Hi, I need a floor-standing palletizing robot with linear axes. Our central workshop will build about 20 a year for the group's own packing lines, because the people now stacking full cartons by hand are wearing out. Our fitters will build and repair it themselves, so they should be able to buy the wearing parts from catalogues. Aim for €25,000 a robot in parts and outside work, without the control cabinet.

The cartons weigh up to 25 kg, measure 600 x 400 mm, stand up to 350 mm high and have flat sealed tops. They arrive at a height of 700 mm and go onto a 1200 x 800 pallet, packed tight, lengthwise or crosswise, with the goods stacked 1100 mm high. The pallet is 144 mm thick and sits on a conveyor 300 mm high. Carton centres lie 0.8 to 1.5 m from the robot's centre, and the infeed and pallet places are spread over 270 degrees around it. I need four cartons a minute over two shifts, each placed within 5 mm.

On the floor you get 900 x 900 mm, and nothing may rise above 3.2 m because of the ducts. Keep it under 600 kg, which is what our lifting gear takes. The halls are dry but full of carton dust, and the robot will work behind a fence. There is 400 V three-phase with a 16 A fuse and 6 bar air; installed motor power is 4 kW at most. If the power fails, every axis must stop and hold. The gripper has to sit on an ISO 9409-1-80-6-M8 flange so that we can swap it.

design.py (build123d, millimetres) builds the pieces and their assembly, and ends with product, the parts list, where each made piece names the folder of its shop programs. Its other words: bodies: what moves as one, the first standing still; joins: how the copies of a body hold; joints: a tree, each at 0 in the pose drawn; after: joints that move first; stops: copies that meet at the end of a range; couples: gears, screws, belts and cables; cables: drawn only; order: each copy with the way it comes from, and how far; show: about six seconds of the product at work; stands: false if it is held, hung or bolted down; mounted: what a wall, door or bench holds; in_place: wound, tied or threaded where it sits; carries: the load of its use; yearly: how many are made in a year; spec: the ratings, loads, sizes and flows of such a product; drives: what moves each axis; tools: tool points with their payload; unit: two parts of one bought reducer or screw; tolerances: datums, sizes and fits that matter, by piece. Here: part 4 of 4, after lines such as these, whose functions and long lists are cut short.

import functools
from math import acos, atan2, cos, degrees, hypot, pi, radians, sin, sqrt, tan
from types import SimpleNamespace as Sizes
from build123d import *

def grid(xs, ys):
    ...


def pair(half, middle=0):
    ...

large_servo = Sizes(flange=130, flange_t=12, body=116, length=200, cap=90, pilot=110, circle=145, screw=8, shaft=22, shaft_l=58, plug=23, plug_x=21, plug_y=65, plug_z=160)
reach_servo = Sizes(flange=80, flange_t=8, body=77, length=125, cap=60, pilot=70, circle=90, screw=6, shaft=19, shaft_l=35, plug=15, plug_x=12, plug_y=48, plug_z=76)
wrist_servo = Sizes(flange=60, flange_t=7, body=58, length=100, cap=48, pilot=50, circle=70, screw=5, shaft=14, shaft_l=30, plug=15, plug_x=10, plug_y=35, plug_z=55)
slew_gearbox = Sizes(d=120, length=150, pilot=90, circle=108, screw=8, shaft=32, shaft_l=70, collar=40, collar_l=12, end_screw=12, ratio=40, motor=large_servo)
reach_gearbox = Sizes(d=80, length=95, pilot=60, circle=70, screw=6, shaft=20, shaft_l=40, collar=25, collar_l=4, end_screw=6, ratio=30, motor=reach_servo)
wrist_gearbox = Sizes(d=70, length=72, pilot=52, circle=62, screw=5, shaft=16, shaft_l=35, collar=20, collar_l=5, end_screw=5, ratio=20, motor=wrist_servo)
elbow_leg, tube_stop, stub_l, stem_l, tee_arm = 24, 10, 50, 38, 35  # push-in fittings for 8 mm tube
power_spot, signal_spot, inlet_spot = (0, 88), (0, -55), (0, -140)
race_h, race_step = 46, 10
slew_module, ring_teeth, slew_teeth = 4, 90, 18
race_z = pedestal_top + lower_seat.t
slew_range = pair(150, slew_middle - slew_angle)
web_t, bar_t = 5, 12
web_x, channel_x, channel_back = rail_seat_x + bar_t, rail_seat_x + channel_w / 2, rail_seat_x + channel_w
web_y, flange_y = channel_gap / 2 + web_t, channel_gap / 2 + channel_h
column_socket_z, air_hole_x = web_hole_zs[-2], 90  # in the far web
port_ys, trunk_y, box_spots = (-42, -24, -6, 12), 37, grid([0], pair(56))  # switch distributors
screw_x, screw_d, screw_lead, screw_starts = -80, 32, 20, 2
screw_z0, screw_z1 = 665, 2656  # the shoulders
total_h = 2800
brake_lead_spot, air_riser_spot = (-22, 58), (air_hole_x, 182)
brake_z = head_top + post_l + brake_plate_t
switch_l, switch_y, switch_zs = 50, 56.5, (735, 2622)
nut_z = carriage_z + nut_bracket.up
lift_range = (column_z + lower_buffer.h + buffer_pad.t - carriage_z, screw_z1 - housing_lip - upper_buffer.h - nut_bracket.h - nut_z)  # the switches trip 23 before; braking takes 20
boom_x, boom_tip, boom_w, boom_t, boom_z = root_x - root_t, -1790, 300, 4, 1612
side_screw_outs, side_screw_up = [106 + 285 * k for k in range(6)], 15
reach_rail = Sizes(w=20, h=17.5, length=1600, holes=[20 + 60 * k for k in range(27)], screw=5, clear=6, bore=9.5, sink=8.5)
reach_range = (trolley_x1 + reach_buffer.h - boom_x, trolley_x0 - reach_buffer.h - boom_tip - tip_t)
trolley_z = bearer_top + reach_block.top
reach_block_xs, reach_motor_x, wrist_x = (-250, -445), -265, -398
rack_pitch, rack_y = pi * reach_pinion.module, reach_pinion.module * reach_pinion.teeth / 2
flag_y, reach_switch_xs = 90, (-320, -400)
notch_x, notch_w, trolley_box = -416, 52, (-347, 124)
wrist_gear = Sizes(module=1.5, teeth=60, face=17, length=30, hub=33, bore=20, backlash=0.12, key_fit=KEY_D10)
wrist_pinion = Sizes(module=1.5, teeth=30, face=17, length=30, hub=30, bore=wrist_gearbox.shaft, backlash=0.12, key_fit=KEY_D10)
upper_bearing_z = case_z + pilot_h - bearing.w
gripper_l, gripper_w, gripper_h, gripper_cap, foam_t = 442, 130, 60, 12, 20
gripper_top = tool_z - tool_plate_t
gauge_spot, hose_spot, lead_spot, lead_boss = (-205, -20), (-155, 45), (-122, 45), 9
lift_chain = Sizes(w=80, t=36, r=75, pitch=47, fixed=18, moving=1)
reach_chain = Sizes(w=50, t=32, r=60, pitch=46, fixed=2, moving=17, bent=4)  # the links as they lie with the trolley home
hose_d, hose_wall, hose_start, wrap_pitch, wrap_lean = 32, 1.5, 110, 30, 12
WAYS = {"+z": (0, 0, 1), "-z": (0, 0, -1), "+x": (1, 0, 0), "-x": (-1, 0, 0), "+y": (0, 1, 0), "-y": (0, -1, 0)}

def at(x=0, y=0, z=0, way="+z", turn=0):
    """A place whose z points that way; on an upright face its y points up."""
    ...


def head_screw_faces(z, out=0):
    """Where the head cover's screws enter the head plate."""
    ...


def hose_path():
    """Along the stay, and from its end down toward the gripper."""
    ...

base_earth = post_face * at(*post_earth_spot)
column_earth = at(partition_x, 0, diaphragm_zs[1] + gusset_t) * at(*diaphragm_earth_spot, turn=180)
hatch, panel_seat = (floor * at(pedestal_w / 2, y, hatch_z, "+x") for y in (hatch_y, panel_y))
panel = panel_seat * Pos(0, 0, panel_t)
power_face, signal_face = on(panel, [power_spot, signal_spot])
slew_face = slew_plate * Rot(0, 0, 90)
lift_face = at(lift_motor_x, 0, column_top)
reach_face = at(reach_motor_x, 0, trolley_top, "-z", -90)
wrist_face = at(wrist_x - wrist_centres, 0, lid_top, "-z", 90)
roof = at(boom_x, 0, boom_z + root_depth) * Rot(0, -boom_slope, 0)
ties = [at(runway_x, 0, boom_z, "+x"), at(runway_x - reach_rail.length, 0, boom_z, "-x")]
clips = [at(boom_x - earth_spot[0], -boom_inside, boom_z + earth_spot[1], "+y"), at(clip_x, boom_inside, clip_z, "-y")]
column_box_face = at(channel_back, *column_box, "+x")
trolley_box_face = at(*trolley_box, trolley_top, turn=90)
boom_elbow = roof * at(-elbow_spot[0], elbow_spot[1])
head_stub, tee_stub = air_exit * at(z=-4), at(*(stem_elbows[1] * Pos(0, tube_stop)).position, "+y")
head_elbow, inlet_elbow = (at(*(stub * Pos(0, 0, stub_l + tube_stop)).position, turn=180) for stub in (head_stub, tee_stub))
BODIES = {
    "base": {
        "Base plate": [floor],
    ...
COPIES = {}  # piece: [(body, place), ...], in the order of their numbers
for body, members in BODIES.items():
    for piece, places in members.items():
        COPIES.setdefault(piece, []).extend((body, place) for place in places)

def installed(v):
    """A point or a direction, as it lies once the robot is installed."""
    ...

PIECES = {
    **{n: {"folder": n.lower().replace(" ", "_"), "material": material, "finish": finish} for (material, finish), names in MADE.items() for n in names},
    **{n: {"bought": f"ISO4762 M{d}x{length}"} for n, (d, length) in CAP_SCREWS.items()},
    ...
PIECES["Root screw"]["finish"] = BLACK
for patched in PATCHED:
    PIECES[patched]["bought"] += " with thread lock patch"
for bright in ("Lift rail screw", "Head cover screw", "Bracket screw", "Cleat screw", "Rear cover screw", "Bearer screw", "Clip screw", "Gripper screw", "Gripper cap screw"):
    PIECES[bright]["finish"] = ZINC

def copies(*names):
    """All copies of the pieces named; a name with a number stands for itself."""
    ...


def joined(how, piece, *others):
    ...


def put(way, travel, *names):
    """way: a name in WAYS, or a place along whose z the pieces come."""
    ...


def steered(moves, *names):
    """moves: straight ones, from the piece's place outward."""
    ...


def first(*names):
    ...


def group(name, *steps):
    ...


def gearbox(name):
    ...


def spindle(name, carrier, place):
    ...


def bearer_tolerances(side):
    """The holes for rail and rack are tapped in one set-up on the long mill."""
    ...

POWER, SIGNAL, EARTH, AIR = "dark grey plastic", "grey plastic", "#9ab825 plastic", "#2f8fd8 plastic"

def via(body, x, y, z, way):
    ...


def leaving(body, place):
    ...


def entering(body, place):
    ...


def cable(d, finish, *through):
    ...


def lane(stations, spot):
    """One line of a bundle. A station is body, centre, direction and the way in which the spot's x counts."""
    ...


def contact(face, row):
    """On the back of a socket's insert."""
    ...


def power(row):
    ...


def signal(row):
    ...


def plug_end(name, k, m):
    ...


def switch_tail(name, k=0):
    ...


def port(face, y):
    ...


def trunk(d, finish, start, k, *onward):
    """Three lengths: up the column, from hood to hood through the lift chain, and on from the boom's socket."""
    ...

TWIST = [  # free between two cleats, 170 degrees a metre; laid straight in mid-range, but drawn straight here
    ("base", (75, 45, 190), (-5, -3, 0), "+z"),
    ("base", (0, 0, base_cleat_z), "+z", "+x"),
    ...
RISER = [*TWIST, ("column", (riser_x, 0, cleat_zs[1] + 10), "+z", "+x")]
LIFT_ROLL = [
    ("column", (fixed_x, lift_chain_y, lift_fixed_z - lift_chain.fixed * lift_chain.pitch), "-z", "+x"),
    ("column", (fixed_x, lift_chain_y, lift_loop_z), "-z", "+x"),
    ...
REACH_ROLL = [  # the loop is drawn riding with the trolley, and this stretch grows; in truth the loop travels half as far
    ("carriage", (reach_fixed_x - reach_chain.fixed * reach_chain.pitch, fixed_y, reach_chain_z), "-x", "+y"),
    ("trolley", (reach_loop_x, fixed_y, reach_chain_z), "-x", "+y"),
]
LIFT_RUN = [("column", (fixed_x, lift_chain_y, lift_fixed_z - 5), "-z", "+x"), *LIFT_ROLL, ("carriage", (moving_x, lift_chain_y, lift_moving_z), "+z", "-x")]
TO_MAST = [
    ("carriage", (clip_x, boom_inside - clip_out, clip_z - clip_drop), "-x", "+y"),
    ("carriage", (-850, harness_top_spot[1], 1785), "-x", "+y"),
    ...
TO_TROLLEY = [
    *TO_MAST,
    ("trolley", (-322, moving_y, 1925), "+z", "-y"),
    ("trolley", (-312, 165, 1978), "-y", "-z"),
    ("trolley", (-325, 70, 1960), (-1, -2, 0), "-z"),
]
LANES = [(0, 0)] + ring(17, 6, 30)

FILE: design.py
BUNDLE = [  # how the leads lie in a cleat: the seven that go on to the boom, then the five that end in the column
    (-1.5, 2.5), (6, 7), (-1, 10.5), (-9.5, 2), (-3.5, -4), (-5.5, -9.5), (5, -0.5),
    (11, 2), (-6.5, 8), (-9.5, -5), (2.5, -8.5), (9.5, -4.5),
]
down_the_mast = lambda x, y: [via("trolley", x, y, 1890, "-z")]
over_the_spine = lambda y: [via("column", 60, y, 2440, "+x"), via("column", 175, y + 40, 2420, (2, 1, -1)), via("column", 215, y + 130, 2200, "-z")]
wrapped = hose_path()
HOSE_LOOP = [  # what hangs below the stay is the slack for the rotator
    *[("trolley", tuple(wrapped @ (k / 30)), tuple(wrapped % (k / 30)), "+z" if k < 15 else "-x") for k in range(31)],
    ("gripper", (wrist_x + (hose_spot[0] + lead_spot[0]) / 2, 115, gripper_top + 19), "-y", "-x"),
]
gripper_plug = entering("gripper", COPIES["Gripper plug"][0][1] * at(0, 27.6, 13.8, "+y"))
CABLES = [
    cable(10, POWER, power(0), via("base", 30, -25, 95, "-x"), plug_end("Slew plug", 0, large_servo)),
    cable(6, SIGNAL, signal(0), via("base", 30, 25, 95, "-x"), plug_end("Slew plug", 1, large_servo)),
    cable(4, SIGNAL, switch_tail("Slew switch"), via("base", 110, 110, 320, (3, 1, -3)), entering("base", contact(signal_face, 3))),
    cable(10, POWER, power(1), *lane(RISER, BUNDLE[10]), via("column", -35, -35, 2480, "+z"), via("column", -35, -35, 2585, "+z"), via("column", -3, -40, 2638, (3, -2, 1)),
          via("column", channel_x - 2, -72, 2641, (2, -3, 0)), via("column", 58, -104, 2618, (2, -1, -3)), plug_end("Lift plug", 1, large_servo)),
    cable(6, SIGNAL, signal(1), *lane(RISER, BUNDLE[9]), via("column", -20, -42, 2480, "+z"), via("column", -15, -42, 2600, "+z"),
          via("column", channel_x - 4, -72, 2628, (1, -2, 0)), plug_end("Lift plug", 0, large_servo)),
    cable(5, POWER, power(2), *lane(RISER, BUNDLE[8]), via("column", -22, 35, 2470, "+z"), via("column", *brake_lead_spot, 2660, "+z"),
          via("column", *brake_lead_spot, 2745, "+z"), via("column", screw_x + 36, 36, brake_z + 25, (-1, -1, 0))),
    cable(6, SIGNAL, signal(2), *lane(RISER, BUNDLE[11]), *over_the_spine(-15), entering("column", port(column_box_face, trunk_y))),

    cable(4, SIGNAL, switch_tail("Lift switch", 0), via("column", 10, 41, 830, "+z"), via("column", 10, 41, 2350, "+z"), *over_the_spine(0), entering("column", port(column_box_face, port_ys[2]))),
    cable(4, SIGNAL, switch_tail("Lift switch", 1), via("column", -38, switch_y, 2590, "-z"), via("column", -34, 20, 2480, "-z"), *over_the_spine(-30), entering("column", port(column_box_face, port_ys[3]))),
    cable(5, EARTH, power(3), via("base", 20, 75, 325, (-2, -1, 0)), entering("base", base_earth * at(0, -24, 4, "-y"))),
    cable(5, EARTH, power(3), *lane(TWIST, BUNDLE[7]), via("column", 25, 20, 1340, "+z"), via("column", -10, 30, 1365, "-x"), entering("column", column_earth * at(0, -24, 4, "-y"))),
    *trunk(5, EARTH, power(3), 4, via("carriage", -225, 90, 1805, (3, -2, 1)), via("carriage", -180, 0, 1835, "-y"), via("carriage", -225, -135, 1825, (-2, -1, 0)), entering("carriage", clips[0] * at(0, -24, 3, "-y"))),
    *trunk(9, POWER, power(4), 1, *lane(TO_TROLLEY, LANES[1]), plug_end("Reach plug", 0, reach_servo)),
    *trunk(6, SIGNAL, signal(4), 2, *lane(TO_TROLLEY, LANES[2]), plug_end("Reach plug", 1, reach_servo)),
    *trunk(8, POWER, power(5), 3, *lane(TO_TROLLEY, LANES[3]), *down_the_mast(notch_x, -10), plug_end("Wrist plug", 0, wrist_servo)),
    *trunk(6, SIGNAL, signal(5), 5, *lane(TO_TROLLEY, LANES[5]), *down_the_mast(notch_x, 10), plug_end("Wrist plug", 1, wrist_servo)),
    *trunk(6, SIGNAL, signal(6), 6, *lane(TO_TROLLEY, LANES[6]), *down_the_mast(-398, 8), via("trolley", -398, 25, 1790, "-z"), via("trolley", -390, 80, 1748, "+y"), entering("trolley", port(trolley_box_face, trunk_y))),
    *[cable(4, SIGNAL, switch_tail("Reach switch", k), via("trolley", (x + trolley_box[0] - y) / 2, 107, 1735, (trolley_box[0] - y - x, trolley_box[1] - flag_y, 0)), entering("trolley", port(trolley_box_face, y)))
      for k, (x, y) in enumerate(zip(reach_switch_xs, port_ys[::3]))],
    *[cable(4, SIGNAL, leaving("trolley", port(trolley_box_face, y)), via("trolley", -322 - k * 5, 85, 1745, "-y"), via("trolley", -322 - k * 5, 47, 1780, "+z"), via("trolley", -318 - k * 5, 47, 1925, "+z"),
            via("trolley", -355, 110, 1990 + k * 5, (-1, 2, 0)), via("trolley", -365, 255, 1962 + k * 5, (1, 4, 0)), *lane(HOSE_LOOP, (7, 4 * k - 2)), gripper_plug)
      for k, y in enumerate(port_ys[1:3])],  # a Y lead: the valves on one socket, the vacuum switch on the other
    cable(8, AIR, leaving("base", panel * at(*inlet_spot, -18, "-z")), *lane(RISER, BUNDLE[0]), via("column", 55, 18, column_socket_z - 5, (2, 1, 0.5)), via("column", air_hole_x, web_y - web_t, column_socket_z, "+y"),
          via("column", *air_riser_spot, 2560, "+z"), via("column", *air_riser_spot, 2700, "+z"), via("column", 0, 165, 2745, "-x"), leaving("column", head_stub)),
    cable(8, AIR, leaving("column", head_elbow * at(z=-elbow_leg, way="-z")), *lane(LIFT_RUN, (0, -25)), entering("carriage", inlet_elbow * at(z=-elbow_leg, way="-z"))),
    cable(8, AIR, leaving("carriage", boom_elbow * at(z=-boom_t - 22, way="-z")), via("carriage", -215, 80, 1828, (-3, 2, -2)), *lane(TO_MAST, LANES[0]), via("trolley", -335, 275, 1915, (1, 3, 4)),
          *lane(HOSE_LOOP, LANES[0]), entering("gripper", COPIES["Gripper elbow"][0][1] * at(0, 28, 16, "+y"))),
    cable(hose_d, "black plastic", *lane(HOSE_LOOP[-2:], LANES[0])),  # the spiral wrap's last length, which turns with the gripper
    *[cable(c.t / 2, "black plastic", *lane(roll, corner))  # the rolling stretch of each energy chain is drawn as its side bands
      for c, roll in ((lift_chain, LIFT_ROLL), (reach_chain, REACH_ROLL)) for corner in grid(pair(c.t / 4), pair(c.w / 2 - c.t / 4))],
]

product = {
    "name": "Column palletizing robot, 25 kg",
    "yearly": 20,
    "pieces": PIECES,
    "bodies": {body: [f"{n}-{k + 1}" for n, places in COPIES.items() for k, (b, _) in enumerate(places) if b == body] for body in BODIES},
    "joins": [  # MAG fillets, TIG on the head cover; the beads are not drawn
        *joined("weld", "Base plate", "Front wall", "Rear wall", "Pedestal gusset"),
        *joined("weld", "Front wall", "Rear wall", "Deck", "Pedestal gusset-3", "Pedestal gusset-4"),
        *joined("weld", "Rear wall", "Deck", "Pedestal gusset-1", "Pedestal gusset-2"),
        *joined("weld", "Deck", "Lower seat ring", "Harness post", "Stop post"),
        *joined("weld", "Turntable", "Upper seat ring", "Slew cam", "Skirt", "Near web", "Far web", "Near rail bar", "Far rail bar", "Partition", "Spine", "Column gusset"),
        *joined("weld", "Stop dog", "Turntable", "Skirt"),
        *joined("weld", "Near web", "Near rail bar", "Partition", "Spine", "Diaphragm", "Column gusset-1", "Head pad-1", *copies("Cover lug")[:4]),
        *joined("weld", "Far web", "Far rail bar", "Partition", "Spine", "Diaphragm", "Column gusset-2", "Head pad-2", "Tray arm", *copies("Cover lug")[4:]),
        *joined("weld", "Partition", "Diaphragm"),
        ["Near rail bar-1", "Head pad-1", "weld"],
        ["Far rail bar-1", "Head pad-2", "weld"],
        *joined("weld", "Head cover", "Head lid"),
        *joined("weld", "Root plate", "Near boom side", "Far boom side", "Boom top"),
        *joined("weld", "Tip plate", "Near boom side", "Far boom side", "Boom top"),
        *joined("weld", "Boom top", "Near boom side", "Far boom side", "Chain anchor", "Chain skid"),
        *joined("weld", "Far boom side", "Chain tab"),
        *joined("tie", "Hose tie", "Hose wrap", "Hose stay"),
        *joined("press", "Drive dowel", "Deck"),
        *[[f"Head dowel-{k}", f"Head pad-{k}", "press"] for k in (1, 2)],
        *joined("press", "Air tube", "Boom elbow", "Air tee"),  # push-in collets grip the tube and the stem
        *joined("press", "Stem elbow", "Air tee"),
        *joined("press", "Air plug", "Stem elbow-1"),
        *joined("press", "Tube grommet", "Head cover", "Air stub-1"),
        *joined("press", "Air stub-1", "Union elbow-1"),
        *joined("press", "Air stub-2", "Stem elbow-2", "Union elbow-2"),
        *joined("press", "Root dowel", "Carriage plate"),
        *joined("press", "Upper buffer", "Ball nut"),
        *[[f"Chain hood-{k}", f"Chain socket-{k}", "snap"] for k in (1, 2)],  # the spring levers snap over the hood's lugs; they are drawn shut
        *joined("press", "Lid dowel", "Wrist case"),
        *joined("press", "Tool dowel", "Tool plate"),
        *joined("press", "Ball screw", "Foot bearing inner", "Top bearing inner"),
        *joined("press", "Wrist shaft", "Wrist bearing inner"),
    ],
    "joints": [
        {"name": "slew", "type": "hinge", "on": "base", "moves": "column", "at": [0, 0, race_z + race_h / 2], "axis": WAYS["+z"], "range": slew_range},
        {"name": "lift", "type": "slide", "on": "column", "moves": "carriage", "at": installed((screw_x, 0, nut_z)), "axis": WAYS["+z"], "range": lift_range, "after": {"reach": 300}},
        {"name": "reach", "type": "slide", "on": "carriage", "moves": "trolley", "at": installed((wrist_x, 0, trolley_z)), "axis": installed(WAYS["-x"]), "range": reach_range},
        {"name": "wrist", "type": "hinge", "on": "trolley", "moves": "gripper", "at": installed((wrist_x, 0, upper_bearing_z)), "axis": WAYS["+z"], "range": pair(180)},
        spindle("slew pinion", "base", slew_face),
        spindle("slew rotor", "base", slew_face),
        spindle("lift screw", "column", at(screw_x, 0, screw_z1)),
        spindle("lift rotor", "column", lift_face),
        spindle("reach pinion", "trolley", reach_face),
        spindle("reach rotor", "trolley", reach_face),
        spindle("wrist pinion", "trolley", wrist_face),
        spindle("wrist rotor", "trolley", wrist_face),
    ],
    "stops": [
        {"joint": "lift", "at": lift_range[0], "between": ["Buffer pad-1", "Lower buffer-1"]},
        {"joint": "lift", "at": lift_range[1], "between": ["Upper buffer-1", "Top housing-1"]},
        {"joint": "reach", "at": reach_range[0], "between": ["Trolley plate-1", "Reach buffer-1"]},
        {"joint": "reach", "at": reach_range[1], "between": ["Trolley plate-1", "Reach buffer-3"]},
    ],
    "couples": [
        {"follows": "slew pinion", "drive": "slew", "ratio": ring_teeth / slew_teeth, "between": ["Slew pinion-1", "Inner race-1"]},
        {"follows": "slew rotor", "drive": "slew pinion", "ratio": slew_gearbox.ratio, "between": ["Slew input-1", "Slew output-1"], "unit": True},
        {"follows": "lift screw", "drive": "lift", "ratio": -360 / screw_lead, "between": ["Ball screw-1", "Ball nut-1"], "unit": True},
        {"follows": "lift rotor", "drive": "lift screw", "between": ["Small pulley-1", "Large pulley-1"], "belt": "Lift belt-1"},
        {"follows": "reach pinion", "drive": "reach", "ratio": degrees(1 / rack_y), "between": ["Reach pinion-1", "Rack-1"]},
        {"follows": "reach rotor", "drive": "reach pinion", "ratio": reach_gearbox.ratio, "between": ["Reach input-1", "Reach output-1"], "unit": True},
        {"follows": "wrist pinion", "drive": "wrist", "ratio": -wrist_gear.teeth / wrist_pinion.teeth, "between": ["Wrist pinion-1", "Wrist gear-1"]},
        {"follows": "wrist rotor", "drive": "wrist pinion", "ratio": wrist_gearbox.ratio, "between": ["Wrist input-1", "Wrist output-1"], "unit": True},
    ],
    "drives": [  # at most motor torque x gearing x efficiency; the gearboxes' output bearings limit the slew's peak and the reach
        {"joint": "slew", "by": ["Slew servo-1", "Slew rotor-1"], "rated": 800, "peak": 1000, "speed": 90, "brake": True},
        {"joint": "lift", "by": ["Lift servo-1", "Lift rotor-1"], "rated": 2500, "peak": 6000, "speed": 400, "brake": True},
        {"joint": "reach", "by": ["Reach servo-1", "Reach rotor-1"], "rated": 400, "peak": 650, "speed": 780, "brake": True},
        {"joint": "wrist", "by": ["Wrist servo-1", "Wrist rotor-1"], "rated": 20, "peak": 50, "speed": 180, "brake": True},
    ],
    "tools": [{"on": "Gripper body-1", "at": installed((wrist_x, 0, gripper_top - gripper_h - foam_t)), "payload_kg": 25}],
    # The cabinet (400 V, three phases, 16 A) is left out; it ends at the two sockets on the pedestal.
    # Power socket, 16 A contacts, 22 of 24 used: slew and lift drives, 400 V, 5 A rated and 15 A peak each, on 4 x 1.5 mm2; reach drive 2.5 and 7.5 A,
    #   wrist drive 1 and 3 A, on 4 x 0.75 mm2; each motor cable has a pair for its brake, 24 V from the drive's brake output; the screw's brake, 24 V 1 A.
    #   Base, column and boom each have an earth wire; the trolley is earthed through its motors' cables.
    # Signal socket, a size smaller, 34 of 72 used: four encoders, 5 V 0.2 A each from their drives; 24 V 4 A from the cabinet's supply for the slew's end switch
    #   and the trunks of the column distributor (two lift switches) and the trolley distributor (two reach switches, two gripper valves, vacuum switch).
    # The lift chain's cables are a set of their own, plugged into the column and the boom.
    # Each drive limits its motor's current and reads its thermistor through the encoder cable.
    # Stop button, gate and end switches give a stop of category 1 (IEC 60204-1): the drives ramp down at peak torque, and after 0.5 s the safety relay
    #   drops all five brakes and opens two contactors ahead of the drives. Without power the brakes stop and hold every axis; the gripper keeps its vacuum.
    # The foam comes down to 422 above the floor: the pallet stands on a conveyor or stand 300 high.
    # Air, 6 bar: from the inlet through the head, the lift chain, the tee (its spare outlet plugged), the reach chain and the wrapped loop to the ejector.
    # The screw and the rack lie open: the robot works behind a fence whose gate is in the stop circuit.
    "cables": CABLES,
    "order": [  # screws on the drives and on all that moves get thread locker
        first("Base plate"),
        put("+z", 550, "Front wall"),
        put("+z", 550, "Rear wall"),
        put("+z", 550, "Pedestal gusset"),
        group("deck", first("Deck"), put("-z", 30, "Harness post")),
        put("+z", 250, "@deck"),
        put("+z", 50, "Lower seat ring", "Stop post"),
        put("+z", 90, "Slew switch", "Deck grommet", "Drive dowel"),
        *[put(place, 30, f"Slew buffer-{k + 1}") for k, (_, place) in enumerate(COPIES["Slew buffer"])],
        *[put(hatch, 350, n) for n in ("Earth washer-1", "Earth terminal-1", "Earth screw-1")],
        put("+z", 90, "Slew switch nut"),
        group("slew drive",  # in a trial fit before the dowels, its plate is shifted to 0.12 of backlash at the ring's high point
              first(*gearbox("Slew")),
              put("-z", 80, "Slew servo", "Slew rotor"),
              put("-z", 230, "Slew servo screw"),
              put("+z", 90, "Drive plate"),
              put("+z", 90, "Slew gearbox screw"),
              put("+z", 70, "Slew pinion"),
              put("+z", 20, "Slew end washer"),
              put("+z", 40, "Slew end screw")),
        put("+z", 450, "@slew drive"),
        put("+z", 100, "Drive plate screw"),
        put(hatch, 550, "Slew plug", "Harness cleat-1"),
        put(hatch, 350, *copies("Cleat screw")[:2]),
        group("slewing ring",
              first("Outer race", "Inner race"),
              *[put(place, 20, f"Grease nipple-{k + 1}") for k, (_, place) in enumerate(COPIES["Grease nipple"])]),
        put("+z", 100, "@slewing ring"),
        put("+z", 100, "Outer race screw"),
        group("panel",
              first("Connector panel"),
              put(hatch, 40, "Power socket", "Signal socket", "Air inlet"),
              put(hatch, 40, *copies("Socket screw")[:8]),
              put(hatch * at(way="-z"), 30, "Air inlet nut")),
        put(hatch, 200, "@panel"),
        put(hatch, 200, "Hatch cover"),
        put(hatch, 200, "Panel screw"),
        group("column",  # rail seats, head pads, spot face and ring seat are machined on the finished weldment
              first("Near web"),
              put("-x", 50, "Near rail bar"),
              put("+y", 50, "Partition"),
              put("+y", 150, "Diaphragm"),
              group("far channel", first("Far web"), put("-x", 50, "Far rail bar")),
              put("+y", 50, "@far channel"),
              put("+x", 50, "Spine"),
              put("+z", 30, "Head pad"),
              put("+x", 30, "Cover lug"),
              put("+y", 100, "Tray arm"),
              put("-z", 30, "Turntable"),
              put("-y", 200, "Column gusset-1"),
              put("+y", 200, "Column gusset-2"),
              put("-z", 30, "Upper seat ring", "Slew cam"),
              put("-z", 120, "Skirt"),
              put("-z", 120, "Stop dog")),
        put("+z", 120, "@column"),
        put("+z", 60, "Inner race screw"),
        put("+z", 30, "Harness grommet", "Table plug"),
        put(COPIES["Skirt plug"][0][1], 20, "Skirt plug"),
        put("-y", 120, "Lead grommet"),
        put("+y", 120, "Web grommet", "Chain socket-1"),
        put("+y", 120, *copies("Socket screw")[8:12]),
        *[put("+z", 30, f"Earth {n}-2") for n in ("washer", "terminal", "screw")],
        put("-x", 200, *copies("Harness cleat")[1:]),
        put("-x", 200, *copies("Cleat screw")[2:]),
        put("+y", 150, "Chain tray"),
        put("-x", 200, "Tray screw"),
        put("-x", 200, "Lift chain"),
        put("-x", 200, "Lift chain bolt"),
        put("+x", 30, "Lift chain nut"),
        put("-x", 200, "Lift rail"),
        put("-x", 200, "Lift rail screw"),
        put("+z", 1150, "Lift block"),
        steered([(0, 0, 10), (-250, 0, 0)], "Foot housing"),
        put("+z", 50, "Foot housing screw", "Lower buffer", "Wave spring"),
        put("+z", 140, "Head dowel"),
        group("lift drive",  # built on the bench, where the screw's free end takes the force of pressing the bearings on
              first("Ball screw", "Ball nut"),
              put("+z", 1000, "Nut bracket"),
              put("+z", 1000, "Upper buffer"),
              put("-z", 60, "Ball nut screw"),
              group("head",
                    first("Head plate"),
                    put("-z", 80, "Lift servo", "Lift rotor"),
                    put("+z", 90, "Lift servo washer"),
                    put("+z", 90, "Lift servo screw"),
                    put("-z", 210, "Lift servo nut"),
                    put("+z", 60, "Top housing")),
              put("+z", 330, "@head"),
              *[put("+z", 150, f"Top bearing inner-{k}", f"Top bearing outer-{k}") for k in (1, 2)],
              put("+z", 120, "Lift locknut"),
              put("+z", 120, "Bearing cap"),
              put("+z", 120, "Bearing cap screw"),
              put("-z", 40, "Foot bearing inner", "Foot bearing outer"),
              put("-z", 20, "Circlip")),
        steered([(0, 0, 35), (-400, 0, 0)], "@lift drive"),
        put("+z", 150, "Head screw"),
        *[group(f"lift switch {k}",
                first(f"Switch bracket-{k}"),
                put("-x", 60, f"Lift switch-{k}"),
                put("-x", 60, f"Lift switch nut-{k}"),
                put("+x", 60, f"Lift switch nut-{k + 2}")) for k in (1, 2)],
        *[put("-x", 200, f"@lift switch {k}") for k in (1, 2)],
        put("-x", 200, "Bracket screw"),
        group("carriage plate", first("Carriage plate"), put("-x", 40, "Root dowel")),
        put("-x", 200, "@carriage plate"),
        put("-x", 200, "Lift block screw", "Nut bracket screw"),
        put("+x", 20, "Lift key"),
        put("+z", 100, "Large pulley", "Small pulley"),
        put("-y", 250, "Pulley set screw"),
        {"put": ["Lift belt-1"], "in_place": "wound"},  # an endless belt, slipped over the pulleys with the motor slid in
        put("+z", 100, "Brake post"),
        put("+z", 60, "Brake plate"),
        put("+z", 110, "Post screw"),
        put("+z", 60, "Brake stator", "Brake rotor"),
        put("+z", 60, "Brake screw"),
        put("-y", 250, "Lift plug"),
        put("+x", 150, "Column distributor"),
        put("+x", 150, "Column distributor screw"),
        group("spindle",
              first("Wrist shaft"),
              group("tool plate", first("Tool plate"), put("+z", 20, "Tool dowel")),
              put("-z", 20, "@tool plate"),
              put("-z", 30, "Tool screw"),
              put("-z", 30, "Gripper body", "Gripper cap", "Gripper foam"),
              put("-x", 30, *copies("Gripper cap screw")[:4]),
              put("+x", 30, *copies("Gripper cap screw")[4:]),
              put("+z", 160, "Gripper screw", "Gauge", "Gripper elbow", "Gripper plug"),
              put("+z", 120, "Wrist housing"),
              put("+z", 120, "Wrist bearing inner-1", "Wrist bearing outer-1"),
              put("+z", 120, "Inner spacer", "Outer spacer"),
              put("+z", 120, "Wrist bearing inner-2", "Wrist bearing outer-2"),
              put("+x", 250, "Wrist key"),
              group("wrist case", first("Wrist case"), put("+z", 20, "Lid dowel")),
              put("+z", 60, "@wrist case"),
              put("+z", 70, "Wrist housing screw"),
              put("+z", 60, "Wrist gear"),
              put("+z", 30, "Wrist locknut")),
        group("wrist",
              first("Wrist lid"),
              put("+z", 60, *gearbox("Wrist")),
              put("-z", 60, "Wrist gearbox screw"),
              put("-z", 50, "Wrist pinion"),
              put(wrist_face * at(way="-x"), 80, "Wrist set screw"),
              put("+z", 50, "Wrist servo", "Wrist rotor"),
              put("+z", 120, "Wrist servo screw"),
              put("+x", 160, "Wrist plug"),
              put("+z", 200, "Hanger"),
              put("-z", 60, "Lower hanger screw"),
              put("-z", 50, "@spindle"),
              put("+z", 220, "Lid screw"),
              put("-y", 80, "Wrist cover-1"),
              put("+y", 80, "Wrist cover-2"),
              put("-x", 150, *copies("Wrist cover screw")[:2]),
              put("+x", 150, *copies("Wrist cover screw")[2:])),
        group("trolley",
              first("Trolley plate"),
              put("-z", 20, "Reach block"),
              put("+z", 30, "Reach block screw"),
              put("+z", 80, *gearbox("Reach")),
              put("-z", 80, "Reach gearbox screw"),
              put("+z", 50, "Reach servo", "Reach rotor"),
              put("+z", 260, "Reach servo screw", "Trolley distributor"),
              put("+z", 260, "Trolley distributor screw"),
              put("-z", 80, "@wrist"),
              put("+z", 260, "Upper hanger screw")),
        group("near track",
              first("Rack bearer"),
              put("+z", 50, "Reach rail-1", "Rack"),
              put("+z", 50, *copies("Reach rail screw")[:len(reach_rail.holes)], "Rack screw")),
        group("far track",
              first("Plain bearer"),
              put("+z", 50, "Reach rail-2", "Reach flag"),
              put("+z", 50, *copies("Reach rail screw")[len(reach_rail.holes):], "Flag screw")),
        group("runway",  # tied to a frame on a surface plate, where the far rail and the backlash are set; the shims keep the boom from straining it
              first("@trolley"),
              put("-x", 500, "@near track"),
              put("-x", 500, "@far track"),
              steered([(0, 0, -75), (250, 0, 0)], "Reach pinion"),
              put("-z", 20, "Reach end washer"),
              put("-z", 45, "Reach end screw"),
              put("+z", 260, "Reach switch"),
              put("+z", 260, "Reach switch nut"),
              *[put(tie, 30, f"Runway tie-{k + 1}") for k, tie in enumerate(ties)],
              *[put(tie, 30, *copies("Tie screw")[4 * k:4 * k + 4]) for k, tie in enumerate(ties)]),
        group("boom",
              first("Root plate"),
              put("-x", 30, "Near boom side", "Far boom side"),
              put("+z", 200, "Boom top"),
              put("-x", 30, "Tip plate"),
              put("+y", 80, "Chain tab"),
              put("+z", 120, "Chain anchor", "Chain skid"),
              put(roof, 180, "Edge trim", "Grommet", "Boom elbow"),
              put(roof * at(way="-z"), 30, "Air coupling"),
              steered([(0, 100, 0), (0, 0, -380)], "Earth lug"),
              steered([(0, -100, 0), (0, 0, -380)], "Cable clip"),
              put("-y", 90, "Clip screw-1"),
              put("+y", 160, "Clip screw-2"),
              *[steered([(0, y, 0), (0, 0, -380)], f"{n}-{k}") for n in ("Toothed washer", "Clip nut") for k, y in ((1, 100), (2, -100))],
              group("chain rest", first("Chain rest"), put("-y", 40, *copies("Rod nut")[:2])),
              put("+y", 40, "@chain rest"),
              steered([(0, -60, 0), (0, 0, -380)], *copies("Rod nut")[2:4]),
              put("-x", 30, *copies("Reach buffer")[:2]),
              put("+x", 30, *copies("Reach buffer")[2:]),
              put("-z", 380, "@runway"),
              put("-z", 40, "Bearer shim"),
              put("-y", 90, *copies("Bearer screw")[:len(side_screw_outs)]),
              put("+y", 160, *copies("Bearer screw")[len(side_screw_outs):]),
              put("+z", 300, "Cable mast"),
              put("+z", 300, "Mast screw"),
              steered([(-15, 0, 0), (0, 0, 150)], "Reach plug")),
        put("-x", 350, "@boom"),
        put("-x", 60, "Root screw"),
        put("-z", 30, "Buffer pad"),
        put("-z", 40, "Buffer pad screw"),
        put("+y", 120, "Chain socket-2"),
        put("+y", 120, *copies("Socket screw")[12:]),
        put("+y", 150, "Lift chain end"),
        put("-x", 100, "Chain tab screw"),
        put("+y", 150, "Chain hood"),
        put("+z", 150, "Reach chain", "Reach chain end"),
        put("-y", 60, "Chain anchor screw"),
        put("+y", 100, "Mast chain screw"),
        put("+y", 100, "Air tube"),
        put("+y", 100, "Air tee"),
        put("-x", 30, "Stem elbow-1"),
        put("+x", 30, "Stem elbow-2"),
        put("+y", 30, "Air plug", "Air stub-2"),
        put("+y", 30, "Union elbow-2"),
        group("hose stay", first("Hose stay"), put("-y", 40, "Rod nut-5")),
        put("+y", 40, "@hose stay"),
        put("-y", 25, "Rod nut-6"),
        {"put": copies("Hose wrap"), "in_place": "wound"},
        {"put": copies("Hose tie"), "in_place": "tied"},
        group("head cover", first("Head cover"), put("+z", 140, "Head lid"), put("+y", 30, "Tube grommet")),
        put("+z", 140, "@head cover"),
        *[put(face, 30, f"Head cover screw-{k + 1}") for k, face in enumerate(head_screw_faces(0))],
        put("+y", 30, "Air stub-1"),
        put("+y", 30, "Union elbow-1"),
        put("+x", 250, "Lower rear cover", "Upper rear cover"),
        put("-y", 30, *copies("Rear cover screw")[:4], "Blanking grommet"),
        put("+y", 30, *copies("Rear cover screw")[4:]),
    ],
    "show": [
        {"move": {"slew": 20, "reach": 300, "lift": -100, "wrist": -20}, "seconds": 1.3},
        {"move": {"lift": -400}, "seconds": 1},
        {"move": {"lift": 400}, "seconds": 2.2},
        {"move": {"slew": 175, "reach": 630, "wrist": 95}, "seconds": 2.1},
        {"move": {"lift": -100}, "seconds": 1.3},
        {"move": {"slew": 0, "reach": 0, "lift": 0, "wrist": 0}, "seconds": 2.3},
    ],
    "tolerances": {
        **{name: bearer_tolerances(side) for name, side in (("Rack bearer", -1), ("Plain bearer", 1))},
        "together": [["Deck", "Drive plate"]],
    },
    "stands": False,
    "mounted": ["Base plate-1"],
    "carries": [{"on": ["Gripper body-1"], "newtons": 245}],
    "spec": {"size": [None, None, total_h], "grams": 475000, "volts": 400, "watts": 4000},
}
